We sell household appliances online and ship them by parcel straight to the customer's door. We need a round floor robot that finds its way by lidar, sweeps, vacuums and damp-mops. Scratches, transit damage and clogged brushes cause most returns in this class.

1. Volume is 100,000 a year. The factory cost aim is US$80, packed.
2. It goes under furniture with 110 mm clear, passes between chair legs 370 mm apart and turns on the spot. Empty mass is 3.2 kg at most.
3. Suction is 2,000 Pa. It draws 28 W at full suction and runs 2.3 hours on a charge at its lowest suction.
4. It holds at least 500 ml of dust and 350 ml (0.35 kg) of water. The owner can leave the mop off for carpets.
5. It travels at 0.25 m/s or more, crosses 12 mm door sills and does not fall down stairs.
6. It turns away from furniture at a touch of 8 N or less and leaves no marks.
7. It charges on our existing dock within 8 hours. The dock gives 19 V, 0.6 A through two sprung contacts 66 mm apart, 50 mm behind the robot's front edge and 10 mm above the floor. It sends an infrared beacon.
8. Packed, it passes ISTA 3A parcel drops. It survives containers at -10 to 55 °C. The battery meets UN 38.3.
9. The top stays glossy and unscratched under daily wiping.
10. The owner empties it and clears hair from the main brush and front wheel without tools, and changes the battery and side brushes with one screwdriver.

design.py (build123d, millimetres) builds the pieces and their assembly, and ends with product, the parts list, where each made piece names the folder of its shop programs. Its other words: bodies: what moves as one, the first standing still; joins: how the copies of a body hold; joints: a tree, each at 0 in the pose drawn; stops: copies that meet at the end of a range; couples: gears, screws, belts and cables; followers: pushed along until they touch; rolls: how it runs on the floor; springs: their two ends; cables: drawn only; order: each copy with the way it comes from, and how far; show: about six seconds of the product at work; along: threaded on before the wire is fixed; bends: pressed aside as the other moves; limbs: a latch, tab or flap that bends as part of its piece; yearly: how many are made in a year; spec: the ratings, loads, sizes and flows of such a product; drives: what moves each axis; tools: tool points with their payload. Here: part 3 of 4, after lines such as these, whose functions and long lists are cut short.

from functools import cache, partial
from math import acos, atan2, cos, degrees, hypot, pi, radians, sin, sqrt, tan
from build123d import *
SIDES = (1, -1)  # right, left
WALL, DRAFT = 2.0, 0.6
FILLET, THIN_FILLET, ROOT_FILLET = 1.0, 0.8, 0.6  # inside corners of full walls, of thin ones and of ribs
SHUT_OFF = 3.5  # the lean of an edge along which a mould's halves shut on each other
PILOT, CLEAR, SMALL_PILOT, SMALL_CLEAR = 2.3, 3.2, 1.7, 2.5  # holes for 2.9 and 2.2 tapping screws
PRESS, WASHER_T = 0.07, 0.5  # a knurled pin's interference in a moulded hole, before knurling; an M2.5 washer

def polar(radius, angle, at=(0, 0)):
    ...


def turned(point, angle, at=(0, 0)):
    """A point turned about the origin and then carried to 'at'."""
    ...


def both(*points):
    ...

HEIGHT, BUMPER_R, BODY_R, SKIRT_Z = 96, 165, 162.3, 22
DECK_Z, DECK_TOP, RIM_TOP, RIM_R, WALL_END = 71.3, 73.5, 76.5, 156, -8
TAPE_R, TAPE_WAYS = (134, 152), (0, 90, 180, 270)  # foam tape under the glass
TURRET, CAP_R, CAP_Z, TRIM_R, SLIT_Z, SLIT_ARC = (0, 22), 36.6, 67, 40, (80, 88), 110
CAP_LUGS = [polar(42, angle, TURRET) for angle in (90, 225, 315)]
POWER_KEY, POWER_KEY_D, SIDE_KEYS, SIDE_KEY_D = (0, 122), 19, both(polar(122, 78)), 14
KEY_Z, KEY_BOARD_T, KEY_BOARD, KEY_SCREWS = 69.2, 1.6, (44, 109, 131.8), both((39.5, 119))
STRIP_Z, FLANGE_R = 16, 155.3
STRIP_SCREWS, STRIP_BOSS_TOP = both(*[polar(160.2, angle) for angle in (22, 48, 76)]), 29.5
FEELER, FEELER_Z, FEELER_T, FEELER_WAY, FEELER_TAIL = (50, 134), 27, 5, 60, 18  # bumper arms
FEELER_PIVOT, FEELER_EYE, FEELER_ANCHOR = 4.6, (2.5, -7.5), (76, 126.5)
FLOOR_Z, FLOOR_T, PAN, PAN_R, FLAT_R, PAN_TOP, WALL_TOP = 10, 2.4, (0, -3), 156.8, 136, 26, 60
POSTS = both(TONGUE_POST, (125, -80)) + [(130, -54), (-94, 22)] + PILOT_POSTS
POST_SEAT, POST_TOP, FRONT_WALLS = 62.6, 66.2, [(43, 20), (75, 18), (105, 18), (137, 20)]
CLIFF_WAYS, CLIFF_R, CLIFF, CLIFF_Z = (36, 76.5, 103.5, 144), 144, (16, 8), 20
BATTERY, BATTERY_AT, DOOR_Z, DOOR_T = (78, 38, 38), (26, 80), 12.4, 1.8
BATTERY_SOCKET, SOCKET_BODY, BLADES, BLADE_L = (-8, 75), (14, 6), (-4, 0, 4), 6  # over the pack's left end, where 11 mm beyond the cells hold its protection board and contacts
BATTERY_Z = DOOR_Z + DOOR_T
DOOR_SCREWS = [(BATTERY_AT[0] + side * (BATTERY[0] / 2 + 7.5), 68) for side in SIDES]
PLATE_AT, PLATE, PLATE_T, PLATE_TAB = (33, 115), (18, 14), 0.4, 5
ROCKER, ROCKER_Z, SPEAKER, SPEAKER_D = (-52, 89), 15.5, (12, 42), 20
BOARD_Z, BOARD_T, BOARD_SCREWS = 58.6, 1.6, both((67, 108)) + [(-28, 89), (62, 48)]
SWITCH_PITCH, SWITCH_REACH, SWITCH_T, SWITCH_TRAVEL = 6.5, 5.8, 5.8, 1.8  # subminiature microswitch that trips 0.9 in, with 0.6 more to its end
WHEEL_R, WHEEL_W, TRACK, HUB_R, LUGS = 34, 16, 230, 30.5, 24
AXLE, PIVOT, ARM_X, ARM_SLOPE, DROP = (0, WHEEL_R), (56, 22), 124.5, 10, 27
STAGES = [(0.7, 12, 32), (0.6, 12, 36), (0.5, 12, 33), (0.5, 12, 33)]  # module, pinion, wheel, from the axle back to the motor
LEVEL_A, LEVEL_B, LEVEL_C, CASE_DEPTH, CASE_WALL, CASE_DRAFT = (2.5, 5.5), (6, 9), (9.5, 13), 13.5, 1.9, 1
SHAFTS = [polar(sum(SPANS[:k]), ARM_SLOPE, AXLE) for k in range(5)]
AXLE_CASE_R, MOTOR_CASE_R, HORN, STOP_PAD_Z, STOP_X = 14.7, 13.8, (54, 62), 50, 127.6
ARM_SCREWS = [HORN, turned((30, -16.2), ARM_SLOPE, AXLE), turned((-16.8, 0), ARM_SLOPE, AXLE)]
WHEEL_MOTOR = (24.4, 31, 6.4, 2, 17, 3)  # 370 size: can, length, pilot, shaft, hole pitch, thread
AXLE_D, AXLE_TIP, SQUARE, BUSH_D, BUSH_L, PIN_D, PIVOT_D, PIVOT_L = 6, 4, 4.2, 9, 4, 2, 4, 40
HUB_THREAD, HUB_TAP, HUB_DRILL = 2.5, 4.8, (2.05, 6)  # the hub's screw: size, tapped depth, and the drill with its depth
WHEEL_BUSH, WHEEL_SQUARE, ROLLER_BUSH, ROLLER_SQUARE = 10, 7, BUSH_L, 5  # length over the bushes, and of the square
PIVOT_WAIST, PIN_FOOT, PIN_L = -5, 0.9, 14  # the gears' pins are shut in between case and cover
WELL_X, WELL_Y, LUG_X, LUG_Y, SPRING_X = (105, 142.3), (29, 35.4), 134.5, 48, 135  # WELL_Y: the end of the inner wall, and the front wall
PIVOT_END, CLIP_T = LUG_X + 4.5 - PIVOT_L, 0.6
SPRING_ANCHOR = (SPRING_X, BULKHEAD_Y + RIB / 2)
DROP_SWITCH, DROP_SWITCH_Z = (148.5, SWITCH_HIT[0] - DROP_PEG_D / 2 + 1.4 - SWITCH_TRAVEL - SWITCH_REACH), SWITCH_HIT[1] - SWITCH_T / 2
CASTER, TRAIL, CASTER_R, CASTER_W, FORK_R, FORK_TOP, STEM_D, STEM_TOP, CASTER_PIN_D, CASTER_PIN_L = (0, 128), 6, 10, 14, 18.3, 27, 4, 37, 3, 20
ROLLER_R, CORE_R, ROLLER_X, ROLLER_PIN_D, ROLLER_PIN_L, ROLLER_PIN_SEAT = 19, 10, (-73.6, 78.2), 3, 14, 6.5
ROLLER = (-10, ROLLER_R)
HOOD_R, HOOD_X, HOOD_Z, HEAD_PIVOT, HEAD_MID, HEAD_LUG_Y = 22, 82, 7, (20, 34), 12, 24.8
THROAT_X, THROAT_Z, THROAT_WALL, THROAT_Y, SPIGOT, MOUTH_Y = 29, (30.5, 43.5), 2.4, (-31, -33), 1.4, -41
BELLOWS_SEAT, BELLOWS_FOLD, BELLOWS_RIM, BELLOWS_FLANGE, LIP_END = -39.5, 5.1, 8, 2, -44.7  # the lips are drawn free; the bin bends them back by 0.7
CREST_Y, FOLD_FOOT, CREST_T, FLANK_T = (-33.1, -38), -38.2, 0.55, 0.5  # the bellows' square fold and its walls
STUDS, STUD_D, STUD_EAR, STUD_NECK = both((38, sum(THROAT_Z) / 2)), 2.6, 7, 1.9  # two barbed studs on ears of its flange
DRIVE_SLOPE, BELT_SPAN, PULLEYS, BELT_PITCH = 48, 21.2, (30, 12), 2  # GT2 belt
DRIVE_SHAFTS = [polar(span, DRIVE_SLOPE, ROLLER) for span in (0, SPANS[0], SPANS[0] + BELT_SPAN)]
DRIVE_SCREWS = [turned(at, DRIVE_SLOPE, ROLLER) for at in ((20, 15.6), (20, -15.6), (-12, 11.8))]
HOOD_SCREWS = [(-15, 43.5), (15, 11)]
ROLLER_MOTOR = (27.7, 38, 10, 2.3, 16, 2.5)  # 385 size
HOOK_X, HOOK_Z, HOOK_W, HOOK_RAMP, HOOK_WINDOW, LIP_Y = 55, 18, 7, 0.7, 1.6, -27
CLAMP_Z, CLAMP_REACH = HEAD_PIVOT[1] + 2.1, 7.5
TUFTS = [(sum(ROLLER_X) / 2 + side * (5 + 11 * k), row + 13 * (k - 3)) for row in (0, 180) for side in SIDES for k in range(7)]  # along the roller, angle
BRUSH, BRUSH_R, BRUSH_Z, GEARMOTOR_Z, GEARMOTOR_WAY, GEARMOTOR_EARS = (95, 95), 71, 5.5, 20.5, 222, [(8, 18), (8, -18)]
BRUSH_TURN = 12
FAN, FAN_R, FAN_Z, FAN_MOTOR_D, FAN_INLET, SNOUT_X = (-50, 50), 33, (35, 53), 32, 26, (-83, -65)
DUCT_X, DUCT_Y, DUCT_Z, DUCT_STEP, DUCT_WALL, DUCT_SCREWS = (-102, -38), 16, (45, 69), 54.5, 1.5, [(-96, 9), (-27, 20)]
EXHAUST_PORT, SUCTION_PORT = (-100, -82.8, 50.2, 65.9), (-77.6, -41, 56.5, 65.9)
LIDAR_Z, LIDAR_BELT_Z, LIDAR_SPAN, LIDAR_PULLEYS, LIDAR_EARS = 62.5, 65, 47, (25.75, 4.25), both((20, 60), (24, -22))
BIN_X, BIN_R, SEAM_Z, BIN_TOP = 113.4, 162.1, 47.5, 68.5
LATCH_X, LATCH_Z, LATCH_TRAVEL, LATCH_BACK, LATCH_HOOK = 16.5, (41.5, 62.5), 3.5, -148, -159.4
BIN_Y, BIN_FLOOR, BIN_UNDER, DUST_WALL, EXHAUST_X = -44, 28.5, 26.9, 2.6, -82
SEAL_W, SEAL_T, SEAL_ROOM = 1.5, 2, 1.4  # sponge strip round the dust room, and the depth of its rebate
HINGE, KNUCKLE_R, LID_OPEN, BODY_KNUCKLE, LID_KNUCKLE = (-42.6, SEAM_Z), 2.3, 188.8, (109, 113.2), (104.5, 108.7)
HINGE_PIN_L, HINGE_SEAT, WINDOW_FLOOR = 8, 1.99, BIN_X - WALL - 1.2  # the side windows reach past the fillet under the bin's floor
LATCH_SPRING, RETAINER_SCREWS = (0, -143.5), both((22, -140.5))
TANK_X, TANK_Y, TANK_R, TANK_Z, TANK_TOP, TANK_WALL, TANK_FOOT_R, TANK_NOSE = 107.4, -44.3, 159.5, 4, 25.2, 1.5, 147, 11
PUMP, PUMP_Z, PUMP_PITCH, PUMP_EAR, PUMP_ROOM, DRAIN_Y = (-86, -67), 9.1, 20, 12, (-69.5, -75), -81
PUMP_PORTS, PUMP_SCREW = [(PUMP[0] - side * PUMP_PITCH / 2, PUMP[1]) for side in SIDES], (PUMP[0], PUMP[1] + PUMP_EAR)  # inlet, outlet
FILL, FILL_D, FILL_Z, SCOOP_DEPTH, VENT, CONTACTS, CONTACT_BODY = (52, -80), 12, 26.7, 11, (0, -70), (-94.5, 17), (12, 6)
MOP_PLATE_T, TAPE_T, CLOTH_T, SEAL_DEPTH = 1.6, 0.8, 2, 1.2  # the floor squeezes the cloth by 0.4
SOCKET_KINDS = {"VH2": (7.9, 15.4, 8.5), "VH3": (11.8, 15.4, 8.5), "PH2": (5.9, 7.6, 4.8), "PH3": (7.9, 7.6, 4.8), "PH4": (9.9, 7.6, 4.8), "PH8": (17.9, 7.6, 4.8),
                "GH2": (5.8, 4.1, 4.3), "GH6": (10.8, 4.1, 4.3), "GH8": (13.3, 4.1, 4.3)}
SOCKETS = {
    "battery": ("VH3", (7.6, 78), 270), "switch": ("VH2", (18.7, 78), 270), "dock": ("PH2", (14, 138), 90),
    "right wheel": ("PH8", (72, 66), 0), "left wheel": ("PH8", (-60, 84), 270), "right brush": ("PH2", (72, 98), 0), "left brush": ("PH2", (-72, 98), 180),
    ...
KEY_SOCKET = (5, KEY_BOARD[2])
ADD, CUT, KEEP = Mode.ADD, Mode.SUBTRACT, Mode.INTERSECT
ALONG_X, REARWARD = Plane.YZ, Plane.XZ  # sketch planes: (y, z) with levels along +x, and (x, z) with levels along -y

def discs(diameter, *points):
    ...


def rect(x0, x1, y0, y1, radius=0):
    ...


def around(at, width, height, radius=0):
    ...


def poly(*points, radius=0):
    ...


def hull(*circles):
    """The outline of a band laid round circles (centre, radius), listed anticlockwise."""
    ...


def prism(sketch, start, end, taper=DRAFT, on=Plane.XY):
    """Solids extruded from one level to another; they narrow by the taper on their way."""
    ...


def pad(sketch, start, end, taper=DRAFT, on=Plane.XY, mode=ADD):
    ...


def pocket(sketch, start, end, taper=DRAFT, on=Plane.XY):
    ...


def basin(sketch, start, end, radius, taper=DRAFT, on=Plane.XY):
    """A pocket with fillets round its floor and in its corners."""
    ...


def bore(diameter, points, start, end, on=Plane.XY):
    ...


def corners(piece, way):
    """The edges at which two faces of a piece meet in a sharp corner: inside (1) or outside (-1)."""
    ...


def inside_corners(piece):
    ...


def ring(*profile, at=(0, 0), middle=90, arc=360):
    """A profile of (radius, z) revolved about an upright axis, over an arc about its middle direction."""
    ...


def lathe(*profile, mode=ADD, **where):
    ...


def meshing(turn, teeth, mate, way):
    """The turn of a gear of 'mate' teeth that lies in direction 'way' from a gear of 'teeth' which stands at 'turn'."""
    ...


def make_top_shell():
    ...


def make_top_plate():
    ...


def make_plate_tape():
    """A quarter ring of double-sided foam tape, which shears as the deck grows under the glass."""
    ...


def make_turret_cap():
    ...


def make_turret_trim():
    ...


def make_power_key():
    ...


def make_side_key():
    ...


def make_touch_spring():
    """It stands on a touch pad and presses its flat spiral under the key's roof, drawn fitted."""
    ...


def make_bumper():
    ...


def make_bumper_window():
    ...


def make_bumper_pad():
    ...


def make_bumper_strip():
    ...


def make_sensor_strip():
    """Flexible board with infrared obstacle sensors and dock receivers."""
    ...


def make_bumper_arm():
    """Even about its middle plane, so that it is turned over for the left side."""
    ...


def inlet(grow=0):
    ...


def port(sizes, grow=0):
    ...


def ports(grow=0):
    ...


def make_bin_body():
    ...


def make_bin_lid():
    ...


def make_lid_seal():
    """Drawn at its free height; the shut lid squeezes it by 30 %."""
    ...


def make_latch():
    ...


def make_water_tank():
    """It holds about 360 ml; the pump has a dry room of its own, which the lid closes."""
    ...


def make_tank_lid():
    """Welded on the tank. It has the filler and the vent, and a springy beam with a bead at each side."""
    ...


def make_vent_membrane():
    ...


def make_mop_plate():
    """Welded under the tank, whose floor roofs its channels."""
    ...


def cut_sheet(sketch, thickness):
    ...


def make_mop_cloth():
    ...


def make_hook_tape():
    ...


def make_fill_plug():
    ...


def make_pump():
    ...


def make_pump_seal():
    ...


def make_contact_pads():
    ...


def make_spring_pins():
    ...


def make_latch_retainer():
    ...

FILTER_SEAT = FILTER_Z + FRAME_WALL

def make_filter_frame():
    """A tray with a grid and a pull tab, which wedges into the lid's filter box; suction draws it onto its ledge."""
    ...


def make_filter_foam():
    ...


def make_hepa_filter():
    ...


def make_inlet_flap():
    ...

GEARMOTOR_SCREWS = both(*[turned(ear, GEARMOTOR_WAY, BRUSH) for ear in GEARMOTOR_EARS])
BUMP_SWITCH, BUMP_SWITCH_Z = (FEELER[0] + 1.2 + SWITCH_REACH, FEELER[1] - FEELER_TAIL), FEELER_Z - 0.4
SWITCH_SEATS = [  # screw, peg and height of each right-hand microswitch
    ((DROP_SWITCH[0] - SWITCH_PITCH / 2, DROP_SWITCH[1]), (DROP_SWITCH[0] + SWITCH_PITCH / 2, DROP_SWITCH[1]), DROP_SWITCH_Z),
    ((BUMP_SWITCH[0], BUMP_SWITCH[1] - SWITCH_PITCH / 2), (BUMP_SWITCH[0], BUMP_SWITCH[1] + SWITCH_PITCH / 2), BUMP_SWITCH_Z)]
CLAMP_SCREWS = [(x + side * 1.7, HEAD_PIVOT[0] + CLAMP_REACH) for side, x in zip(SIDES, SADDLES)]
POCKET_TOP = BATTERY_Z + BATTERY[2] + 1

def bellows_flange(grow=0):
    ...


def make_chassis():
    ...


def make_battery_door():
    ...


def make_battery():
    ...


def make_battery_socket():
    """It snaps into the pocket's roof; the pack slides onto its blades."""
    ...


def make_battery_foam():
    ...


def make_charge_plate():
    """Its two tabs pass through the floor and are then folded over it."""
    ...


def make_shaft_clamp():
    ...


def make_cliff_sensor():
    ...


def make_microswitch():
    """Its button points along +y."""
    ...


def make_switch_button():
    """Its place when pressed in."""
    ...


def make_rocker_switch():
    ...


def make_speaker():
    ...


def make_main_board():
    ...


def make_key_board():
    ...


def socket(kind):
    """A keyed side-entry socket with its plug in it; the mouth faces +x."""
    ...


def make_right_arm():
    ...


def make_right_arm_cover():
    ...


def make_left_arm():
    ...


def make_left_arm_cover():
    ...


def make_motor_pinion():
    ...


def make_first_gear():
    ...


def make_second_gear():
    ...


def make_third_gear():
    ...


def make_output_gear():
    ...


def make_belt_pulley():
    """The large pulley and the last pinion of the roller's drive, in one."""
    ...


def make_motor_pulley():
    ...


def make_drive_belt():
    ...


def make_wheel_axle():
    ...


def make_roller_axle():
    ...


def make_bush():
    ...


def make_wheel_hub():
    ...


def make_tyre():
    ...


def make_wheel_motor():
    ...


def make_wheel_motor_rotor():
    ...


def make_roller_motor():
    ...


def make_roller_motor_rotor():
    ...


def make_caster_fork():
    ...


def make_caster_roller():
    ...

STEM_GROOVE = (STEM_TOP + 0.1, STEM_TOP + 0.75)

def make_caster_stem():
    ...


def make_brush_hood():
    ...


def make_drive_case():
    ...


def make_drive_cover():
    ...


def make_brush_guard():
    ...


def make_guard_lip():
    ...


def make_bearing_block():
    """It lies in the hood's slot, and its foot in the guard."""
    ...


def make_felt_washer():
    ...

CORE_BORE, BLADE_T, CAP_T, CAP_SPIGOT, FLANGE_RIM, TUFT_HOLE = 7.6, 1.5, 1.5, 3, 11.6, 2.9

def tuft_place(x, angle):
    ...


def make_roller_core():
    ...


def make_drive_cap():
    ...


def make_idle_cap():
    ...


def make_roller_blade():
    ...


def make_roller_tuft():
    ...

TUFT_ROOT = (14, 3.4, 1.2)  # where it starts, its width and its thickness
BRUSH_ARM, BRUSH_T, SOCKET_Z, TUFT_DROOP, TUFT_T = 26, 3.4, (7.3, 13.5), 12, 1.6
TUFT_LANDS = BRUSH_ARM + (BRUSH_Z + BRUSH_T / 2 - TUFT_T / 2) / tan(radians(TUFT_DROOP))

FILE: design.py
@cache
def make_side_tuft():
    """Set to droop so far that its tip would hang 3 below the floor; drawn as the floor bends it."""
    start, width, thick = TUFT_ROOT
    z = BRUSH_Z + BRUSH_T / 2
    with BuildPart() as part:
        pad(around((0, z), width, thick), start, BRUSH_ARM, 0, ALONG_X)
        loft([ALONG_X.offset(x) * around((0, level), w, t) for x, level, w, t in ((BRUSH_ARM, z, width, thick), (TUFT_LANDS, TUFT_T / 2, 5.8, TUFT_T), (BRUSH_R, TUFT_T / 2, 7, TUFT_T))], ruled=True)
    return part.part


@cache
def make_side_brush_hub():
    start, width, thick = TUFT_ROOT
    middle = BRUSH_Z + BRUSH_T / 2
    with BuildPart() as part:
        star = discs(22) + [Rot(0, 0, 120 * k) * poly((0, -5), (BRUSH_ARM, -3), (BRUSH_ARM, 3), (0, 5)) for k in range(3)]
        for end in (BRUSH_Z, BRUSH_Z + BRUSH_T):
            pad(star, middle, end, 0)
        pad(discs(9), BRUSH_Z + BRUSH_T, SOCKET_Z[1], 1)
        pocket(around((0, 0), SQUARE + 0.1, SQUARE + 0.1), SOCKET_Z[1], SOCKET_Z[0], 0)
        lathe((2.8, BRUSH_Z), (2.8, BRUSH_Z - 2.2), (3.8, BRUSH_Z - 2.2), (10.8, BRUSH_Z))  # a cone round the screw's head rides over sills
        lathe((BRUSH_ARM - 4, BRUSH_Z), (BRUSH_ARM + 1, BRUSH_Z), (BRUSH_ARM + 1, BRUSH_Z + 0.5), mode=CUT)
        bore(2.7, [(0, 0)], BRUSH_Z, SOCKET_Z[0])
        add([Rot(0, 0, 120 * k) * prism(around((0, middle), width, thick), start, BRUSH_ARM + 1, 0, ALONG_X) for k in range(3)], mode=CUT)
    return part.part


@cache
def make_side_gearmotor():
    with BuildPart() as part:
        pad(hull(((0, 0), 12), ((16, 0), 13)), 0, 11, 0)
        pad(hull(*[(ear, 3.2) for ear in GEARMOTOR_EARS]), 0, 2, 0)
        lathe((0, 11), (12.2, 11), (12.2, 29), (11.4, 30), (3, 30), (3, 31.5), (0, 31.5), at=(16, 0))
        pad(Sketch([around((16, side * 8), 2, 0.5) for side in SIDES]), 30, 33, 0)
        bore(SMALL_CLEAR, GEARMOTOR_EARS, 0, 2)
        bore(AXLE_D + 0.1, [(0, 0)], 0, 8)
    return part.part


@cache
def make_side_gearmotor_shaft():
    foot, shoulder = SOCKET_Z[0] - GEARMOTOR_Z, SOCKET_Z[1] + 0.2 - GEARMOTOR_Z
    with BuildPart() as part:
        pad(discs(AXLE_D), 7.9, shoulder, 0)
        pad(around((0, 0), SQUARE, SQUARE), shoulder, foot, 0)
        bore(2.5, [(0, 0)], foot, foot + 6)
    return part.part


SNOUT_END = DUCT_Y + 1.5 - FAN[1]


@cache
def make_fan():
    low, high = FAN_Z
    x0, x1 = (x - FAN[0] for x in SNOUT_X)
    with BuildPart() as part:
        pad(discs(2 * FAN_R) + rect(x0, x1, SNOUT_END, 0), low, high, 0)
        pad(discs(FAN_MOTOR_D), low, low - 16, 0)
        pocket(discs(2 * FAN_R - 2.4) + rect(x0 + 1.2, x1 - 1.2, SNOUT_END, 0), low + 1.5, high - 1.2, 0)
        bore(FAN_INLET, [(0, 0)], high - 2, high)
        bore(3.1, [(0, 0)], low - 12, low + 2)
    return part.part


@cache
def make_fan_impeller():
    low, foot = FAN_Z[1] - 10.7, FAN_Z[0] - 11.9
    with BuildPart() as part:
        pad(discs(60), low, low + 1, 0)
        blade = (discs(48.8, (12, 20)) - discs(47.2, (12, 20))) & rect(0, 40, -20, 12) & (discs(59) - discs(25))
        pad(Sketch([Rot(0, 0, 40 * k) * blade for k in range(9)]), low + 1, low + 7, 0)
        pad(discs(60) - discs(24), low + 7, low + 8, 0)
        lathe((0, foot), (1.5, foot), (1.5, low), (6, low + 1), (2, low + 6), (0, low + 6))
    return part.part


@cache
def make_fan_mount():
    r, top = FAN_MOTOR_D / 2, FAN_Z[0]
    with BuildPart() as part:
        lathe((r - 0.4, top - 12), (r + 1.85, top - 12), (r + 2.15, top - 3), (r + 4.5, top - 3), (r + 4.5, top), (r - 0.4, top))
    return part.part


DUCT_TURN_Y, DUCT_PORT_DEPTH = -20, DUCT_WALL + 1.2  # where the exhaust channel turns toward the fan; the ports reach past the fillets


def duct_plan(inset=0):
    return poly((DUCT_X[0] + inset, MOUTH_Y + inset), (DUCT_X[1] - inset, MOUTH_Y + inset), (DUCT_X[1] - inset, DUCT_Y - inset), (SNOUT_X[0] - 2 + inset, DUCT_Y - inset), (DUCT_X[0] + inset, DUCT_TURN_Y))


def duct_tongue(inset=0):
    return hull(((SNOUT_X[1] + 3, DUCT_Y - 6), 3 - inset), ((DUCT_X[1] - 3, DUCT_Y - 6), 3 - inset), (FAN, 12 - inset)) + discs(36 - 2 * inset, FAN)


def duct_partition():
    middle = (EXHAUST_PORT[1] + SUCTION_PORT[0]) / 2
    return poly((middle - 0.8, MOUTH_Y), (middle + 0.8, MOUTH_Y), (middle + 0.8, -30), (SNOUT_X[1] + 1.6, 0), (SNOUT_X[1] + 1.6, DUCT_Y), (SNOUT_X[1], DUCT_Y), (SNOUT_X[1], 0), (middle - 0.8, -30))


def duct_ears(grow=0):
    return Sketch([hull((at, 4 + grow), (root, 4.5 + grow)) for at, root in zip(DUCT_SCREWS, ((-88, -2), (-43, 0)))])


def over_ears():
    """Where the wall drafts upward, so that the mould can reach down to the ears."""
    return prism(duct_ears(0.7), *DUCT_Z, -SHUT_OFF)


def fan_port():
    return rect(SNOUT_X[0] + 1.5, SNOUT_X[1] - 1, FAN_Z[0] + DUCT_WALL + 0.3, FAN_Z[1] - 1.2, 1)


def duct_sump(inset, top):
    """Ahead of the brush hood, the exhaust channel dips to the full height of the fan's outlet."""
    floor, low = DUCT_Z[0] + DUCT_WALL, FAN_Z[0] + inset
    side = poly((1.3 * inset, floor), (10 + 0.45 * inset, low), (DUCT_Y + 1, low), (DUCT_Y + 1, top), (1.3 * inset, top))
    return prism(side, -100, 0, 0, ALONG_X) & prism(rect(SNOUT_X[0] - DUCT_WALL + inset, SNOUT_X[1] + DUCT_WALL - inset, -10, DUCT_Y - inset), DUCT_Z[1], low - 1)


@cache
def make_air_duct():
    """Two channels side by side: filtered air from the bin to the fan's eye, and the exhaust back to the grille."""
    low, top = DUCT_Z
    with BuildPart() as part:
        pad(duct_plan(), top, low)
        pad(duct_tongue(), top, DUCT_STEP)
        add(duct_sump(0, low + DUCT_WALL + 0.1))
        fillet(inside_corners(part.part), THIN_FILLET)
        pad(duct_ears(), low, low + DUCT_WALL, 0)
        add(over_ears() & prism(duct_plan(-0.8), low, top))
        basin(duct_plan(DUCT_WALL) - duct_partition(), top, low + DUCT_WALL, THIN_FILLET)
        basin(duct_tongue(DUCT_WALL + 0.15), top, DUCT_STEP + DUCT_WALL, THIN_FILLET)
        sump = duct_sump(DUCT_WALL, top).solid()
        add(sump.fillet(THIN_FILLET, [e for e in corners(sump, -1) if e.center().Z < top - 1 and e.center().Y > 3]), mode=CUT)
        pocket(ports(), -MOUTH_Y + 1, -MOUTH_Y - DUCT_PORT_DEPTH, 0, REARWARD)
        pocket(fan_port(), -DUCT_Y - 1, -DUCT_Y + DUCT_PORT_DEPTH, 0, REARWARD)
        bore(FAN_INLET, [FAN], DUCT_STEP, DUCT_STEP + DUCT_WALL)
        bore(CLEAR, DUCT_SCREWS, low, low + DUCT_WALL)
    return part.part


@cache
def make_duct_lid():
    top = DUCT_Z[1]
    with BuildPart() as part:
        pad(duct_plan() + duct_tongue(), top, top + DUCT_WALL, 0)
        pad((discs(32.2, FAN) - discs(30, FAN)) & rect(-99, 0, FAN[1], 99), top, top - 1.5, 0)  # locating lips
        pad(Sketch([rect(x0, x1, MOUTH_Y + DUCT_WALL + 0.15, MOUTH_Y + DUCT_WALL + 1.3) for x0, x1 in ((DUCT_X[0] + DUCT_WALL + THIN_FILLET, EXHAUST_PORT[1] - 0.8), (SUCTION_PORT[0] + 0.8, DUCT_X[1] - DUCT_WALL - THIN_FILLET))]), top, top - 1.5, 0)
    return part.part


INLET_GASKET_T, OUTLET_GASKET_T, DUCT_FACE, LIP_T = 2.3, 2.5, MOUTH_Y + 0.1, 0.9


def sleeve(outline, rows):
    """A solid through an outline that is grown by so much at each y."""
    return loft([REARWARD.offset(-y) * outline(grow) for grow, y in rows], ruled=True, mode=Mode.PRIVATE)


@cache
def make_duct_gasket():
    """A flat foot with a soft, flaring lip round each port."""
    root = DUCT_FACE - 1.5
    with BuildPart() as part:
        pad(ports(2.8), -DUCT_FACE, -root, 0, REARWARD)
        for sizes in (EXHAUST_PORT, SUCTION_PORT):
            outline = partial(port, sizes)
            add(sleeve(outline, [(LIP_T, root), (LIP_T + 1.1, LIP_END)]))
            add(sleeve(outline, [(0, DUCT_FACE), (0, root), (1.1, LIP_END)]), mode=CUT)
    return part.part


BELLOWS_INSIDE = [(SPIGOT - 0.1, THROAT_Y[0] - 0.1), (SPIGOT - 0.1, THROAT_Y[1] - FLANK_T), (BELLOWS_FOLD - CREST_T, CREST_Y[0] - FLANK_T), (BELLOWS_FOLD - CREST_T, CREST_Y[1] + FLANK_T),
                  (0.3, FOLD_FOOT + FLANK_T), (0.3, BELLOWS_SEAT - BELLOWS_FLANGE), (1.5, LIP_END)]


@cache
def make_throat_bellows():
    """Silicone of 20 Shore A. Its flange snaps into the bulkhead by two studs, and its cuff is stretched over the hood's spigot and bedded in silicone sealant.
    The thin fold between them gives to the head's own weight, and the lip stays still on the bin."""
    cuff, foot, root = SPIGOT - 0.1 + LIP_T, 0.3 + CREST_T, 0.3 + LIP_T
    with BuildPart() as part:
        add(sleeve(inlet, [(cuff, THROAT_Y[0] - 0.1), (cuff, THROAT_Y[1]), (BELLOWS_FOLD, CREST_Y[0]), (BELLOWS_FOLD, CREST_Y[1]), (foot, FOLD_FOOT), (foot, BELLOWS_SEAT),
                           (root, BELLOWS_SEAT - BELLOWS_FLANGE), (1.5 + LIP_T, LIP_END)]))
        pad(bellows_flange(), -BELLOWS_SEAT, -BELLOWS_SEAT + BELLOWS_FLANGE, 0, REARWARD)
        neck, barb = STUD_D / 2, STUD_D / 2 + 0.6
        stud = ring((0, 0), (neck, 0), (neck, STUD_NECK), (barb, STUD_NECK), (barb, STUD_NECK + 0.6), (neck - 0.4, STUD_NECK + 3), (0, STUD_NECK + 3))
        add([Pos(x, BELLOWS_SEAT, z) * Rot(-90, 0, 0) * stud for x, z in STUDS])
        add(sleeve(inlet, BELLOWS_INSIDE), mode=CUT)
    return part.part


@cache
def make_inlet_gasket():
    return cut_sheet(discs(FAN_INLET + 9) - discs(FAN_INLET), INLET_GASKET_T)


@cache
def make_outlet_gasket():
    return cut_sheet(rect(SNOUT_X[0] - 1.7, SNOUT_X[1] + 2.2, FAN_Z[0] - 1.4, FAN_Z[1] + 2, 4.2) - fan_port(), OUTLET_GASKET_T)


LIDAR_MOTOR = (0, -LIDAR_SPAN)
LIDAR_EARS_OWN = [(x - TURRET[0], y - TURRET[1]) for x, y in LIDAR_EARS]


@cache
def make_lidar_base():
    with BuildPart() as part:
        pad(hull(((0, 0), 30), (LIDAR_MOTOR, 13)), LIDAR_Z - 4.5, LIDAR_Z, 0)
        pad(Sketch() + [hull((ear, 4), ((ear[0] / 3, ear[1] * 0.6), 7)) for ear in LIDAR_EARS_OWN], LIDAR_Z - 2, LIDAR_Z, 0)
        pad(discs(24, LIDAR_MOTOR), LIDAR_Z - 4.5, LIDAR_Z - 9, 0)
        pad(around((0, 26), 11, 6), LIDAR_Z - 4.5, LIDAR_Z - 8, 0)  # socket
        bore(25.1, [(0, 0)], LIDAR_Z, LIDAR_Z - 3.5)
        bore(2.1, [LIDAR_MOTOR], LIDAR_Z, LIDAR_Z - 7)
        bore(CLEAR, LIDAR_EARS_OWN, LIDAR_Z - 2, LIDAR_Z)
    return part.part


def belt_groove(radius):
    return (radius + 1.2, LIDAR_BELT_Z - 1.3), (radius, LIDAR_BELT_Z - 0.4), (radius, LIDAR_BELT_Z + 0.4), (radius + 1.2, LIDAR_BELT_Z + 1.3)


@cache
def make_lidar_head():
    top, scan = HEIGHT - WALL - 1.5, sum(SLIT_Z) / 2
    with BuildPart() as part:
        lathe((0, LIDAR_Z - 3.4), (12.5, LIDAR_Z - 3.4), (12.5, LIDAR_Z + 0.6), (LIDAR_PULLEYS[0] + 1.2, LIDAR_Z + 0.6), *belt_groove(LIDAR_PULLEYS[0]), (31, LIDAR_BELT_Z + 2), (31, top - 1.5), (29.5, top), (0, top))
        bore(6, [(-12, scan)], -40, -25, REARWARD)  # laser
        bore(8, [(10, scan)], -40, -25, REARWARD)  # lens
    return part.part


@cache
def make_lidar_pulley():
    r = LIDAR_PULLEYS[1]
    with BuildPart() as part:
        lathe((0, LIDAR_Z - 6.9), (1, LIDAR_Z - 6.9), (1, LIDAR_Z + 0.6), (r + 1.2, LIDAR_Z + 0.6), *belt_groove(r), (r + 1.2, LIDAR_BELT_Z + 2), (0, LIDAR_BELT_Z + 2))
    return part.part


@cache
def make_lidar_belt():
    path = hull(((0, 0), LIDAR_PULLEYS[0] + 0.75), (LIDAR_MOTOR, LIDAR_PULLEYS[1] + 0.75)).wire()
    with BuildPart() as part:
        sweep(Plane(path @ 0, z_dir=path % 0) * discs(1.5), path)
    return part.part


# ---------------------------------------------------------------- Springs and standard parts

WHEEL_HOOKS = (SPRING_ANCHOR[1] - 1.7, HORN[0] + 2.5)  # the hooks bear on the far sides of their posts
BUMPER_HOOKS = (FEELER[0] + FEELER_EYE[0] + 1.1, FEELER_ANCHOR[0] + 1.6)  # in the arm's eye, and behind the anchor
SPRINGS = {  # wire, outer diameter, active coils, free length, fitted length; a tension spring's lengths count inside its hooks
    "wheel": (0.8, 6.5, 61, 61, round(WHEEL_HOOKS[1] - WHEEL_HOOKS[0], 1)),
    "bumper": (0.6, 4.6, 19, 17.6, round(BUMPER_HOOKS[1] - BUMPER_HOOKS[0], 1)),
    "latch": (0.5, 5, 9, 21, LATCH_Z[1] - SEAM_Z),
}


@cache
def coil(name):
    wire, outer, _, _, fitted = SPRINGS[name]
    return cut_sheet(discs(outer) - discs(outer - 2 * wire), fitted)


@cache
def make_wheel_spring():
    """The arm's post, with the cover's screw in it, passes through the front hook."""
    with BuildPart() as part:
        add(coil("wheel"))
        bore(5.2, [(0, HORN[0] - WHEEL_HOOKS[0])], -4, 4, REARWARD)
    return part.part


def make_bumper_spring():
    return coil("bumper")


def make_latch_spring():
    return coil("latch")


@cache
def screw(d, length, tip=0.25):
    """A pan head screw with a cross recess."""
    head, high, point = {2.2: (4.2, 1.8, 1.7), 2.9: (5.5, 2.4, 2.3), 2.5: (5, 2.1, 0.3), 3: (5.6, 2.4, 0.35)}[d]
    with BuildPart() as part:
        lathe((0, -length), (max(d / 2 - point, tip), -length), (d / 2, point - length), (d / 2, 0), (head / 2, 0), (head / 2, high * 0.55), (head * 0.32, high), (0, high))
        pocket(around((0, 0), head / 2, d / 5) + around((0, 0), d / 5, head / 2), high, high / 2, 0)
    return part.part


def make_blunt_screw():
    """Form F of ISO 7049, for the two places under the glass: it has a flat end, and is never longer than its name."""
    return screw(2.2, 6.5, 0.75)


@cache
def make_hub_screw():
    with BuildPart() as part:
        lathe((0, -6), (0.95, -6), (HUB_THREAD / 2, -5.7), (HUB_THREAD / 2, -1.55), (2.8, 0), (0, 0))
        with BuildSketch():
            RegularPolygon(0.75, 6, major_radius=False)
        extrude(amount=-1, mode=CUT)
    return part.part


@cache
def dowel(d, length):
    with BuildPart() as part:
        pad(discs(d), 0, length, 0)
        chamfer(part.edges().filter_by(GeomType.CIRCLE), d / 10)
    return part.part


def make_hinge_pin():
    """Its outer half is knurled."""
    return dowel(PIN_D, HINGE_PIN_L)


PIVOT_GROOVE = (WELL_X[0] - PIVOT_END, WELL_X[0] - PIVOT_END + CLIP_T + 0.05)


@cache
def make_pivot_shaft():
    """An E-clip between the inner lug and the arm keeps it; without that it pushes out, and the arm lifts off."""
    with BuildPart() as part:
        add(dowel(PIVOT_D, PIVOT_L))
        pocket(discs(2 * PIVOT_D) - discs(3.2), *PIVOT_GROOVE, 0)
    return part.part


def make_head_shaft():
    """Knurled where it sits in the hood's left lug."""
    return dowel(PIVOT_D, PIVOT_L)


def make_roller_pin():
    """Knurled where it sits in the idle cap."""
    return dowel(ROLLER_PIN_D, ROLLER_PIN_L)


@cache
def make_washer():
    return cut_sheet(discs(6) - discs(2.7), WASHER_T)


@cache
def make_e_clip():
    return cut_sheet(discs(7) - discs(3.2) - poly((0, -1.2), (4, -1.9), (4, 1.9), (0, 1.2)), CLIP_T)


# ---------------------------------------------------------------- Assembly

DOWN = Rot(180, 0, 0)


def across(side, at, x, turn=0):
    """The place of a piece whose own z points outward on that side, at (y, z) and x from the middle."""
    return ALONG_X.location * Pos(*at, side * x) * Rot(0, 0, turn) * (Rot(0, 0, 0) if side > 0 else DOWN)


def facing_rear(y):
    return REARWARD.offset(-y).location


def in_arms(piece, points, level=0, turn=0):
    return [across(side, at, ARM_X + level, turn) * piece for side in SIDES for at in points]


def in_drive(piece, points, level=0, turn=0):
    return [across(1, at, HOOD_X + level, turn) * piece for at in points]


def from_above(piece, points, z):
    return [Pos(*at, z) * piece for at in points]


def from_below(piece, points, z):
    return [Pos(*at, z) * DOWN * piece for at in points]


def motor_holes(size, at, slope):
    return [polar(size[4] / 2, slope + side * 90, at) for side in SIDES]


def at_brush(side, way, z=0):
    return Pos(side * BRUSH[0], BRUSH[1], z) * Rot(0, 0, way if side > 0 else 180 - way)


def sockets(kind):
    return [Pos(*at, BOARD_Z + BOARD_T) * Rot(0, 0, way) * socket(kind) for own, at, way in SOCKETS.values() if own == kind]


GEAR_TURNS = [0]
for _, pinion_count, wheel_count in STAGES:
    GEAR_TURNS.append(meshing(GEAR_TURNS[-1], wheel_count, pinion_count, ARM_SLOPE))
PULLEY_TURN = meshing(0, STAGES[0][2], STAGES[0][1], DRIVE_SLOPE)
FEELER_MID = FEELER_Z + FEELER_T / 2
FLAP_Y = BIN_Y - DUST_WALL
BUMP_PLACES = [Pos(side * BUMP_SWITCH[0], BUMP_SWITCH[1], BUMP_SWITCH_Z) * Rot(0, 0, 90 * side) for side in SIDES]
DROP_PLACES = [Pos(side * DROP_SWITCH[0], DROP_SWITCH[1], DROP_SWITCH_Z) for side in SIDES]

if __name__ == "__main__":
    assembly = Compound(children=[
        Location() * make_chassis(),  # Chassis-1
        Location() * make_top_shell(),  # Top shell-1
        *from_below(screw(2.9, 9.5), POSTS, POST_SEAT),  # Case screw
        *[Pos(0, 0, DECK_TOP) * Rot(0, 0, way) * make_plate_tape() for way in TAPE_WAYS],  # Plate tape
        Location() * make_top_plate(),  # Top plate-1
        Pos(*TURRET) * make_turret_cap(),  # Turret cap-1
        *from_below(make_blunt_screw(), CAP_LUGS, CAP_Z),  # Turret screw
        Pos(*TURRET) * make_turret_trim(),  # Turret trim-1
        Pos(*POWER_KEY) * make_power_key(),  # Power key-1
        *from_above(make_side_key(), SIDE_KEYS, 0),  # Side key
        Pos(0, 0, KEY_Z) * Rot(0, 180, 0) * make_key_board(),  # Key board-1
        *from_above(make_touch_spring(), [POWER_KEY, *SIDE_KEYS], 0),  # Touch spring
        Pos(*KEY_SOCKET, KEY_Z - KEY_BOARD_T) * Rot(0, 0, 90) * DOWN * socket("GH6"),  # Key socket-1
        *from_below(make_washer(), KEY_SCREWS, KEY_Z - KEY_BOARD_T),  # Key board washer
        *from_below(make_blunt_screw(), KEY_SCREWS, KEY_Z - KEY_BOARD_T - WASHER_T),  # Key board screw
        Pos(*TURRET) * make_lidar_base(),  # Lidar base-1
        Pos(*TURRET) * make_lidar_head(),  # Lidar head-1
        Pos(*TURRET) * Pos(*LIDAR_MOTOR) * make_lidar_pulley(),  # Lidar motor pulley-1
        Pos(*TURRET, LIDAR_BELT_Z) * make_lidar_belt(),  # Lidar belt-1
        *from_below(screw(2.9, 9.5), LIDAR_EARS, LIDAR_Z - 2),  # Lidar screw
        Location() * make_bumper(),  # Bumper-1
        Location() * make_bumper_window(),  # Bumper window-1
        Location() * make_bumper_pad(),  # Bumper pad-1
        Location() * make_sensor_strip(),  # Sensor strip-1
        Location() * make_bumper_strip(),  # Bumper strip-1
        *from_below(screw(2.2, 9.5), STRIP_SCREWS, STRIP_Z + WALL),  # Strip screw
        *[Pos(side * FEELER[0], FEELER[1], FEELER_MID) * Rot(0, 90 - 90 * side, 0) * make_bumper_arm() for side in SIDES],  # Bumper arm
        *from_above(make_washer(), both(FEELER), FEELER_Z + FEELER_T + 0.2),  # Bumper arm washer
        *from_above(screw(2.2, 6.5), both(FEELER), FEELER_Z + FEELER_T + 0.2 + WASHER_T),  # Bumper arm screw
        *[across(side, (FEELER_ANCHOR[1], FEELER_MID), BUMPER_HOOKS[0]) * make_bumper_spring() for side in SIDES],  # Bumper spring
        *[place * make_microswitch() for place in BUMP_PLACES],  # Bumper switch
        *[place * make_switch_button() for place in BUMP_PLACES],  # Bumper button
        *[place * make_microswitch() for place in DROP_PLACES],  # Drop switch
        *[place * Pos(0, SWITCH_TRAVEL) * make_switch_button() for place in DROP_PLACES],  # Drop button

        *[place for at, _, z in SWITCH_SEATS for place in from_above(screw(2.2, 13), both(at), z + SWITCH_T)],  # Switch screw
        *[Pos(*polar(CLIFF_R, way, PAN), CLIFF_Z) * Rot(0, 0, way - 90) * make_cliff_sensor() for way in CLIFF_WAYS],  # Cliff sensor
        *from_above(make_charge_plate(), both(PLATE_AT), FLOOR_Z),  # Charge plate
        Pos(*ROCKER, ROCKER_Z) * DOWN * make_rocker_switch(),  # Power switch-1
        Pos(*SPEAKER, FLOOR_Z + FLOOR_T) * make_speaker(),  # Speaker-1
        Pos(*BATTERY_AT, BATTERY_Z) * make_battery(),  # Battery-1
        Pos(*BATTERY_SOCKET, POCKET_TOP) * Rot(0, 0, 90) * make_battery_socket(),  # Battery socket-1
        *from_above(make_battery_foam(), [(BATTERY_AT[0] + 4 + side * 18, BATTERY_AT[1]) for side in SIDES], POCKET_TOP - 1.5),  # Battery foam
        Location() * make_battery_door(),  # Battery door-1
        *from_below(screw(2.9, 9.5), DOOR_SCREWS, DOOR_Z),  # Door screw
        Pos(0, 0, BOARD_Z) * make_main_board(),  # Main board-1
        *from_above(screw(2.9, 9.5), BOARD_SCREWS, BOARD_Z + BOARD_T),  # Board screw
        *sockets("VH2"),  # Socket VH2
        *sockets("VH3"),  # Socket VH3
        *sockets("PH2"),  # Socket PH2
        *sockets("PH3"),  # Socket PH3
        *sockets("PH4"),  # Socket PH4
        *sockets("PH8"),  # Socket PH8
        *sockets("GH2"),  # Socket GH2
        *sockets("GH6"),  # Socket GH6
        *sockets("GH8"),  # Socket GH8
        ALONG_X.offset(ARM_X).location * make_right_arm(),  # Right arm-1
        ALONG_X.offset(-ARM_X).location * make_left_arm(),  # Left arm-1
        ALONG_X.offset(ARM_X).location * make_right_arm_cover(),  # Right arm cover-1
        ALONG_X.offset(-ARM_X).location * make_left_arm_cover(),  # Left arm cover-1
        *in_arms(screw(2.2, 6.5), ARM_SCREWS, CASE_DEPTH + WALL),  # Arm screw
        *[across(side, SHAFTS[4], ARM_X, ARM_SLOPE + 90 - 90 * side) * make_wheel_motor() for side in SIDES],  # Wheel motor
        *in_arms(make_wheel_motor_rotor(), SHAFTS[4:]),  # Wheel motor rotor
        *in_arms(screw(3, 5), motor_holes(WHEEL_MOTOR, SHAFTS[4], ARM_SLOPE), WALL),  # Wheel motor screw
        *in_arms(make_motor_pinion(), SHAFTS[4:], 0, GEAR_TURNS[4]),  # Motor pinion
        *in_arms(make_first_gear(), SHAFTS[3:4], 0, GEAR_TURNS[3]),  # First gear
        *in_arms(make_second_gear(), SHAFTS[2:3], 0, GEAR_TURNS[2]),  # Second gear
        *in_arms(make_third_gear(), SHAFTS[1:2], 0, GEAR_TURNS[1]),  # Third gear
        *in_arms(make_output_gear(), [AXLE]) + in_drive(make_output_gear(), [ROLLER]),  # Output gear
        *in_arms(dowel(PIN_D, PIN_L), SHAFTS[1:4], PIN_FOOT) + in_drive(dowel(PIN_D, PIN_L), DRIVE_SHAFTS[1:2], PIN_FOOT),  # Gear pin
        *[across(side, AXLE, ARM_X + WALL - depth) * make_bush() for side in SIDES for depth in (WHEEL_BUSH, BUSH_L)],  # Wheel bush
        *in_arms(make_wheel_axle(), [AXLE]),  # Wheel axle
        *[across(side, AXLE, (TRACK - WHEEL_W) / 2) * make_wheel_hub() for side in SIDES],  # Wheel hub
        *[across(side, AXLE, (TRACK - WHEEL_W) / 2) * make_tyre() for side in SIDES],  # Tyre
        *[across(side, AXLE, (TRACK - WHEEL_W) / 2) * DOWN * make_hub_screw() for side in SIDES],  # Hub screw
        *[across(side, PIVOT, PIVOT_END) * make_pivot_shaft() for side in SIDES],  # Pivot shaft
        *[across(side, PIVOT, WELL_X[0] + 0.02, 180) * make_e_clip() for side in SIDES],  # Pivot clip
        *[Pos(side * SPRING_X, WHEEL_HOOKS[0], HORN[1]) * Rot(-90, 0, 90) * make_wheel_spring() for side in SIDES],  # Wheel spring
        Pos(*CASTER) * make_caster_fork(),  # Caster fork-1
        Pos(*CASTER) * make_caster_stem(),  # Caster stem-1
        Pos(*CASTER, STEM_GROOVE[0] + 0.02) * make_e_clip(),  # Caster clip-1
        across(1, (CASTER[1] - TRAIL, CASTER_R), 0) * make_caster_roller(),  # Caster roller-1
        across(1, (CASTER[1] - TRAIL, CASTER_R), -CASTER_PIN_L / 2) * dowel(CASTER_PIN_D, CASTER_PIN_L),  # Caster pin-1
        Location() * make_brush_hood(),  # Brush hood-1
        across(1, HEAD_PIVOT, HEAD_MID - PIVOT_L / 2) * make_head_shaft(),  # Head shaft-1
        Location() * make_throat_bellows(),  # Throat bellows-1
        *from_above(make_shaft_clamp(), CLAMP_SCREWS, CLAMP_Z),  # Shaft clamp
        *from_above(screw(2.9, 9.5), CLAMP_SCREWS, CLAMP_Z + 1),  # Clamp screw
        ALONG_X.offset(HOOD_X).location * make_drive_case(),  # Drive case-1
        *in_drive(screw(2.2, 6.5), HOOD_SCREWS, WALL),  # Hood screw
        ALONG_X.offset(HOOD_X).location * make_drive_cover(),  # Drive cover-1
        *in_drive(screw(2.2, 6.5), DRIVE_SCREWS, CASE_DEPTH + WALL),  # Drive screw
        *in_drive(make_roller_motor(), DRIVE_SHAFTS[2:], 0, DRIVE_SLOPE),  # Roller motor
        *in_drive(make_roller_motor_rotor(), DRIVE_SHAFTS[2:]),  # Roller motor rotor
        *in_drive(screw(2.5, 5), motor_holes(ROLLER_MOTOR, DRIVE_SHAFTS[2], DRIVE_SLOPE), WALL),  # Roller motor screw
        *in_drive(make_motor_pulley(), DRIVE_SHAFTS[2:]),  # Motor pulley
        *in_drive(make_belt_pulley(), DRIVE_SHAFTS[1:2], 0, PULLEY_TURN),  # Belt pulley
        *in_drive(make_drive_belt(), [(0, 0)], LEVEL_C[0] + 0.15),  # Drive belt
        *in_drive(make_bush(), [ROLLER], WALL - ROLLER_BUSH),  # Roller bush
        *in_drive(make_roller_axle(), [ROLLER]),  # Roller axle
        Pos(0, *ROLLER) * make_roller_core(),  # Roller core-1
        *[Pos(0, *ROLLER) * Rot(90 * way, 0, 0) * Pos(0, 0, -BLADE_T / 2) * make_roller_blade() for way in SIDES],  # Roller blade
        *[Pos(0, *ROLLER) * tuft_place(*at) * make_roller_tuft() for at in TUFTS],  # Roller tuft
        across(-1, ROLLER, -ROLLER_X[1] - CAP_T) * make_drive_cap(),  # Drive cap-1
        across(1, ROLLER, ROLLER_X[0] - CAP_T) * make_idle_cap(),  # Idle cap-1
        across(1, ROLLER, ROLLER_X[0] - CAP_T + ROLLER_PIN_SEAT - ROLLER_PIN_L) * make_roller_pin(),  # Roller pin-1
        across(1, ROLLER, ROLLER_X[0] - CAP_T - 1) * make_felt_washer(),  # Felt washer-1
        ALONG_X.location * make_bearing_block(),  # Bearing block-1
        Location() * make_brush_guard(),  # Brush guard-1
        facing_rear(LIP_Y + 1) * make_guard_lip(),  # Guard lip-1
        *[at_brush(side, GEARMOTOR_WAY, GEARMOTOR_Z) * make_side_gearmotor() for side in SIDES],  # Side gearmotor
        *[at_brush(side, -BRUSH_TURN, GEARMOTOR_Z) * make_side_gearmotor_shaft() for side in SIDES],  # Side gearmotor shaft
        *from_above(screw(2.2, 6.5), GEARMOTOR_SCREWS, GEARMOTOR_Z + 2),  # Gearmotor screw
        *[at_brush(side, -BRUSH_TURN) * make_side_brush_hub() for side in SIDES],  # Side brush hub
        *[at_brush(side, 120 * k - BRUSH_TURN) * make_side_tuft() for side in SIDES for k in range(3)],  # Side tuft
        *from_below(screw(2.5, 6), both(BRUSH), BRUSH_Z),  # Side brush screw
        Pos(*FAN) * make_fan_mount(),  # Fan mount-1
        Pos(*FAN) * make_fan(),  # Fan-1
        Pos(*FAN) * make_fan_impeller(),  # Fan impeller-1
        Pos(*FAN, FAN_Z[1]) * make_inlet_gasket(),  # Inlet gasket-1
        facing_rear(DUCT_Y + 1.5) * make_outlet_gasket(),  # Outlet gasket-1
        Location() * make_air_duct(),  # Air duct-1
        Location() * make_duct_lid(),  # Duct lid-1
        Location() * make_duct_gasket(),  # Duct gasket-1
        *from_above(screw(2.9, 9.5), DUCT_SCREWS, DUCT_Z[0] + DUCT_WALL),  # Duct screw
        Location() * make_spring_pins(),  # Spring pins-1
        Location() * make_bin_body(),  # Bin body-1
        Location() * make_water_tank(),  # Water tank-1
        Location() * make_tank_lid(),  # Tank lid-1
        Pos(*VENT, TANK_TOP) * DOWN * make_vent_membrane(),  # Vent membrane-1
        Location() * make_mop_plate(),  # Mop plate-1
        *from_above(make_hook_tape(), [(0, -70), (0, -108)], TANK_Z - MOP_PLATE_T - TAPE_T),  # Hook tape
        Location() * make_mop_cloth(),  # Mop cloth-1
        Pos(*FILL) * make_fill_plug(),  # Fill plug-1
        *from_above(make_pump_seal(), PUMP_PORTS, PUMP_Z - SEAL_DEPTH + 0.5),  # Pump seal
        Pos(*PUMP, PUMP_Z) * Rot(0, 0, -90) * make_pump(),  # Water pump-1
        Pos(*PUMP_SCREW, PUMP_Z + 5.5) * screw(2.2, 6.5),  # Pump screw-1
        Location() * make_contact_pads(),  # Contact pads-1
        Pos(0, FLAP_Y, SEAM_Z) * Rot(-DRAFT, 0, 0) * Pos(0, 0, -SEAM_Z) * facing_rear(0) * make_inlet_flap(),  # Inlet flap-1
        Location() * make_bin_lid(),  # Bin lid-1
        Pos(0, 0, SEAM_Z + SEAL_ROOM - SEAL_T) * make_lid_seal(),  # Lid seal-1
        *[across(side, HINGE, BODY_KNUCKLE[1] - HINGE_PIN_L - 0.2) * make_hinge_pin() for side in SIDES],  # Hinge pin
        Location() * make_filter_frame(),  # Filter frame-1
        Pos(0, 0, FILTER_SEAT) * make_filter_foam(),  # Filter foam-1
        Location() * make_hepa_filter(),  # HEPA filter-1
        Location() * make_latch(),  # Latch-1
        Pos(*LATCH_SPRING, SEAM_Z) * make_latch_spring(),  # Latch spring-1
        Location() * make_latch_retainer(),  # Latch retainer-1
        *from_below(screw(2.2, 6.5), RETAINER_SCREWS, SEAM_Z - 1.8),  # Retainer screw
    ])


# ---------------------------------------------------------------- Product

X, Y, Z, LEFT, REAR, UNDER = [1, 0, 0], [0, 1, 0], [0, 0, 1], [-1, 0, 0], [0, -1, 0], [0, 0, -1]
HANDS = [("right", 1, 1), ("left", -1, 2)]  # name, side, copy number
WHITE, BLACK, GREY, NATURAL = "#f4f5f8 plastic", "#17171a plastic", "#8d9096 plastic", "#efebdd plastic"


def copies(name, count, group=1):
    """The copies of a piece in its first, second, ... set of that count."""
    return [f"{name}-{count * (group - 1) + k}" for k in range(1, count + 1)]


def made(material, finish, *names, **more):
    return {name: {"folder": name.lower().replace(" ", "_"), "material": material, "finish": finish, **more} for name in names}


def standard(size, *names):
    return {name: {"bought": size} for name in names}


def unit(name, finish, material, grams, **more):
    return {"bought": name, "finish": finish, "material": material, "grams": grams, **more}


def tapped(d, pitch, points, z0, z1):
    return [{"male": False, "d": d, "pitch": pitch, "from": [*at, z0], "to": [*at, z1]} for at in points]


def put(what, way=None, travel=30, **more):
    return {"put": [what] if isinstance(what, str) else what, **({"from": way, "travel": travel} if way else {}), **more}


def group(name, *steps):
    return {"group": name, "steps": list(steps)}


def hinge(name, on, at, axis, **more):
    return {"name": name, "type": "hinge", "on": on, "moves": name, "at": list(at), "axis": axis, **more}


def slide(name, on, at, axis, **more):
    return {**hinge(name, on, at, axis, **more), "type": "slide"}


def lead(d, colour, *points):
    """A wire through points (x, y, z) on the chassis, or (body, x, y, z)."""
    places = [Vector(p[-3:]) for p in points]
    ways = [(places[min(k + 1, len(places) - 1)] - places[max(k - 1, 0)]).normalized() for k in range(len(places))]
    return {"d": d, "finish": f"{colour} rubber", "through": [[p[0] if len(p) == 4 else "chassis", list(at), list(way)] for p, at, way in zip(points, places, ways)]}


def pair(d, colour, *points):
    """Two wires side by side: one of that colour, and its black return."""
    aside, lines = None, ([], [])
    for (body, at, way) in lead(d, colour, *points)["through"]:
        way = Vector(way)
        aside = (way.cross(Vector(Z)) if aside is None else aside - way * aside.dot(way)).normalized()
        for line, side in zip(lines, SIDES):
            line.append((body, *(Vector(at) + aside * side * 0.55 * d)))
    return [lead(d, colour, *lines[0]), lead(d, "black", *lines[1])]


def plug(name, aside=0):
    """The first two points of a cable that leaves a socket of the main board."""
    kind, at, way = SOCKETS[name]
    return [(*turned((out, aside), way, at), BOARD_Z + BOARD_T + SOCKET_KINDS[kind][2] / 2) for out in (1.8, 3)]


def socket_copies():
    kinds = [kind for kind, _, _ in SOCKETS.values()]
    return [name for kind in SOCKET_KINDS for name in copies(f"Socket {kind}", kinds.count(kind))]


def arm_steps(hand, side, n):
    out, inward, title = [side, 0, 0], [-side, 0, 0], hand.title()
    return [
        group(f"{hand} wheel", put(f"Wheel hub-{n}"), put(f"Tyre-{n}", out)),
        group(f"{hand} arm", put(f"{title} arm-1"), put(f"Wheel bush-{2 * n - 1}", inward), put([f"Wheel bush-{2 * n}", *copies("Gear pin", 3, n)], out),
              put([f"Wheel motor-{n}", f"Wheel motor rotor-{n}"], inward), put(copies("Wheel motor screw", 2, n), out),
              *[put(f"{name}-{n}", out) for name in ("Motor pinion", "First gear", "Second gear", "Wheel axle", "Output gear", "Third gear")],
              put(f"{title} arm cover-1", out), put(copies("Arm screw", 3, n), out), put(f"@{hand} wheel", inward), put(f"Hub screw-{n}", inward)),
        put(f"@{hand} arm", Z, 80), put(f"Pivot shaft-{n}", out, 60), put(f"Pivot clip-{n}", Y, 10), put(f"Wheel spring-{n}", Z), put([f"Drop switch-{n}", f"Drop button-{n}"], Z), put(f"Switch screw-{n}", Z)]


GEAR_TRAIN = [("wheel", "Output gear"), ("third gear", "Third gear"), ("second gear", "Second gear"), ("first gear", "First gear"), ("motor", "Motor pinion")]
ROLLER_TUFTS = copies("Roller tuft", len(TUFTS))
LIDAR = "360 degree triangulation lidar unit 5 V 1.2 W with belt motor"
WHEEL_DRIVE, ROLLER_DRIVE = "brushed DC motor 370, 12 V 3 W 4850 rpm, with knurled shaft and Hall encoder", "brushed DC motor 385, 14.4 V 6 W 8000 rpm"
SIDE_DRIVE, BLOWER = "DC gear motor for a side brush, 12 V 0.8 W, 40:1, 160 rpm", "brushless motor with blower, 14.4 V 15 W, 2000 Pa at 17000 rpm"
MICROSWITCH = "long-stroke subminiature microswitch 30 V 0.1 A"
FEELER_SWING = 7.8

product = {
    "name": "! lidar robot vacuum and mop",
    "yearly": 100000,
    "pieces": {
        **made("ABS", WHITE, "Top shell", "Turret cap", "Bumper", "Bumper strip"),
        **made("ABS", "#d9dae0 plastic", "Turret trim"),
        **made("PC", WHITE, "Power key", "Side key"),
        **made("PC", "#0d0d10 plastic", "Bumper window"),
        **made("ABS", BLACK, "Bin body", "Bin lid", "Water tank", "Tank lid", "Mop plate", "Latch retainer", "Wheel hub"),
        **made("ABS", "#26272b plastic", "Chassis", "Battery door", "Right arm", "Left arm"),
        **made("acetal (POM)", "#26272b plastic", "Right arm cover", "Left arm cover", "Drive cover"),
        **made("ABS", "#3b3d43 plastic", "Brush hood", "Drive case", "Air duct", "Duct lid"),
        **made("ABS", GREY, "Brush guard", "Roller core", "Drive cap", "Idle cap"),
        **made("ABS", "#f08a12 plastic", "Latch"),
        **made("PP", GREY, "Filter frame"),
        **made("acetal (POM)", NATURAL, "Motor pinion", "Second gear", "Output gear", "Bumper arm", "Bearing block", "Caster roller"),
        **made("PA6", NATURAL, "First gear", "Third gear", "Belt pulley"),
        **made("PA6", BLACK, "Caster fork"),
        **made("TPE", "#46484c rubber", "Tyre", "Side brush hub"),
        **made("rubber EPDM", "black rubber", "Bumper pad", "Fan mount", "Guard lip", "Inlet flap", "Duct gasket"),
        **made("silicone", "black rubber", "Throat bellows"),
        **made("rubber EPDM", "#2b8fb5 rubber", "Roller blade"),
        **made("silicone", "#2b8fb5 rubber", "Fill plug"),
        **made("foam", "dark grey foam", "Inlet gasket", "Outlet gasket", "Battery foam", "Filter foam", "Plate tape"),
        **made("felt", "grey felt", "Felt washer"),
        **made("fabric", "#34383f fabric", "Mop cloth"),
        **made("cold-heading steel C10C", "zinc steel", "Wheel axle", "Roller axle", "Caster stem", "Hinge pin", "Pivot shaft", "Head shaft", "Roller pin"),
        **made("galvanised steel DX51D", "zinc steel", "Shaft clamp"),
        **made("brass C260", "nickel", "Charge plate", set=True),
        **made("stainless steel 304", "stainless steel", "Wheel spring", "Bumper spring", "Latch spring"),
        **made("FR4", "green", "Main board", "Key board"),
        "Top plate": unit("tempered glass plate 309 x 3, printed white from behind", "#f3f6fa paint", "glass", 518),
        "Battery": unit("lithium-ion pack 4 x 18650, 14.4 V 3000 mAh, with protection board, fuse, thermistor and contacts in its end cap", "#2f7fd0 plastic", "lithium-ion cells", 200),
        "Battery socket": unit("snap-in blade connector for a battery pack, 3 poles, 7 A", BLACK, "PA6", 1.5),
        "Lidar base": unit(LIDAR, BLACK, "ABS", 72), "Lidar head": unit(LIDAR, "#0a0a0c plastic", "ABS", 64), "Lidar motor pulley": unit(LIDAR, BLACK, "ABS", 3),
        "Lidar belt": unit("round drive belt 60 x 1.5", "#e8731c rubber", "rubber", 0.4),
        "Wheel motor": unit(WHEEL_DRIVE, "zinc steel", "steel", 59, threads=tapped(3, 0.5, motor_holes(WHEEL_MOTOR, (0, 0), 0), 0, -4)),
        "Wheel motor rotor": unit(WHEEL_DRIVE, "blackened steel", "steel", 3),
        "Roller motor": unit(ROLLER_DRIVE, "zinc steel", "steel", 80, threads=tapped(2.5, 0.45, motor_holes(ROLLER_MOTOR, (0, 0), 0), 0, -4)),
        "Roller motor rotor": unit(ROLLER_DRIVE, "steel", "steel", 1.7),
        "Motor pulley": unit("GT2 pulley 12 teeth, bore 2.3", "brass", "brass", 2),
        "Drive belt": unit("GT2 toothed belt 86 x 3", "black rubber", "rubber", 0.4),
        "Side gearmotor": unit(SIDE_DRIVE, "#d8c25a plastic", "steel", 52),
        "Side gearmotor shaft": unit(SIDE_DRIVE, "steel", "steel", 4, threads=tapped(2.5, 0.45, [(0, 0)], SOCKET_Z[0] - GEARMOTOR_Z, SOCKET_Z[0] - GEARMOTOR_Z + 6)),
        "Fan": unit(BLOWER, BLACK, "PA6-GF30", 88), "Fan impeller": unit(BLOWER, NATURAL, "PA6-GF30", 32),
        "Water pump": unit("solenoid diaphragm water pump 5 V 0.5 W, with a sprung outlet valve against siphoning", NATURAL, "PP", 14),
        "Vent membrane": unit("self-adhesive waterproof vent membrane on polyester fleece, 8 across", "white fabric", "fabric", 0.02),
        "Lid seal": unit("self-adhesive soft sponge sealing strip 1.5 x 2, cut to length", "dark grey foam", "foam", 0.4),
        "Touch spring": unit("touch key spring 10 x 8 free, with a flat spiral top and a solder leg", "nickel", "steel", 0.15),
        "Spring pins": unit("spring pin connector, 2 poles, 1 A", "gold", "brass", 1.5), "Contact pads": unit("contact pad block, 2 poles, 1 A", "gold", "brass", 1.2),
        "HEPA filter": unit("pleated HEPA filter cartridge 79 x 43 x 7 with a foam edge seal", "white paper", "paper", 7),
        "Hook tape": unit("hook tape 16 wide", "black fabric", "fabric", 1.5),
        "Roller tuft": unit("nylon bristle tuft 3 x 11", BLACK, "PA6", 0.08), "Side tuft": unit("nylon bristle tuft 58 long", "#3a3c40 plastic", "PA6", 0.35, flexible=True),
        **dict.fromkeys(("Wheel bush", "Roller bush"), unit("sintered bronze bush 6 x 9 x 4", "bronze", "sintered bronze", 1)),
        "Sensor strip": unit("flexible infrared obstacle and dock sensor strip 3.3 V", "#14361f plastic", "polyimide", 9),
        "Cliff sensor": unit("infrared cliff sensor 3.3 V in a clear housing", "#4a3f55 plastic", "PC", 2),
        **dict.fromkeys(("Bumper switch", "Drop switch"), unit(MICROSWITCH, BLACK, "PA6", 0.6)),
        **dict.fromkeys(("Bumper button", "Drop button"), unit(MICROSWITCH, "#c0281e plastic", "PA6", 0.02)),
        "Speaker": unit("loudspeaker 20 mm, 8 ohm 1 W", "blackened steel", "steel", 4),
        **{f"Socket {kind}": unit(f"JST {kind[:2]} side-entry socket with plug, {kind[2]} poles", NATURAL, "PA6", 0.2 * int(kind[2])) for kind in SOCKET_KINDS},
        "Key socket": unit("JST GH side-entry socket with plug, 6 poles", NATURAL, "PA6", 1.2),
        **standard("SWITCH rocker", "Power switch"),
        **standard("TAPPING 2.9x9.5", "Case screw", "Lidar screw", "Door screw", "Board screw", "Clamp screw", "Duct screw"),
        **standard("TAPPING 2.2x6.5", "Arm screw", "Hood screw", "Drive screw", "Gearmotor screw", "Pump screw", "Retainer screw", "Bumper arm screw"),
        **standard("TAPPING 2.2x6.5 F", "Turret screw", "Key board screw"),
        **standard("TAPPING 2.2x9.5", "Strip screw"), **standard("TAPPING 2.2x13", "Switch screw"),
        # The four kinds of machine screw are bought with a locking patch on their threads
        **standard("ISO7045 M3x5", "Wheel motor screw"), **standard("ISO7045 M2.5x5", "Roller motor screw"), **standard("ISO7045 M2.5x6", "Side brush screw"), **standard("ISO10642 M2.5x6", "Hub screw"),
        **standard("ISO2338 2x14", "Gear pin"), **standard("ISO2338 3x20", "Caster pin"), **standard("ISO7089 M2.5", "Bumper arm washer", "Key board washer"), **standard("DIN6799 3.2", "Caster clip", "Pivot clip"), **standard("ORING 4x1", "Pump seal"),
    },
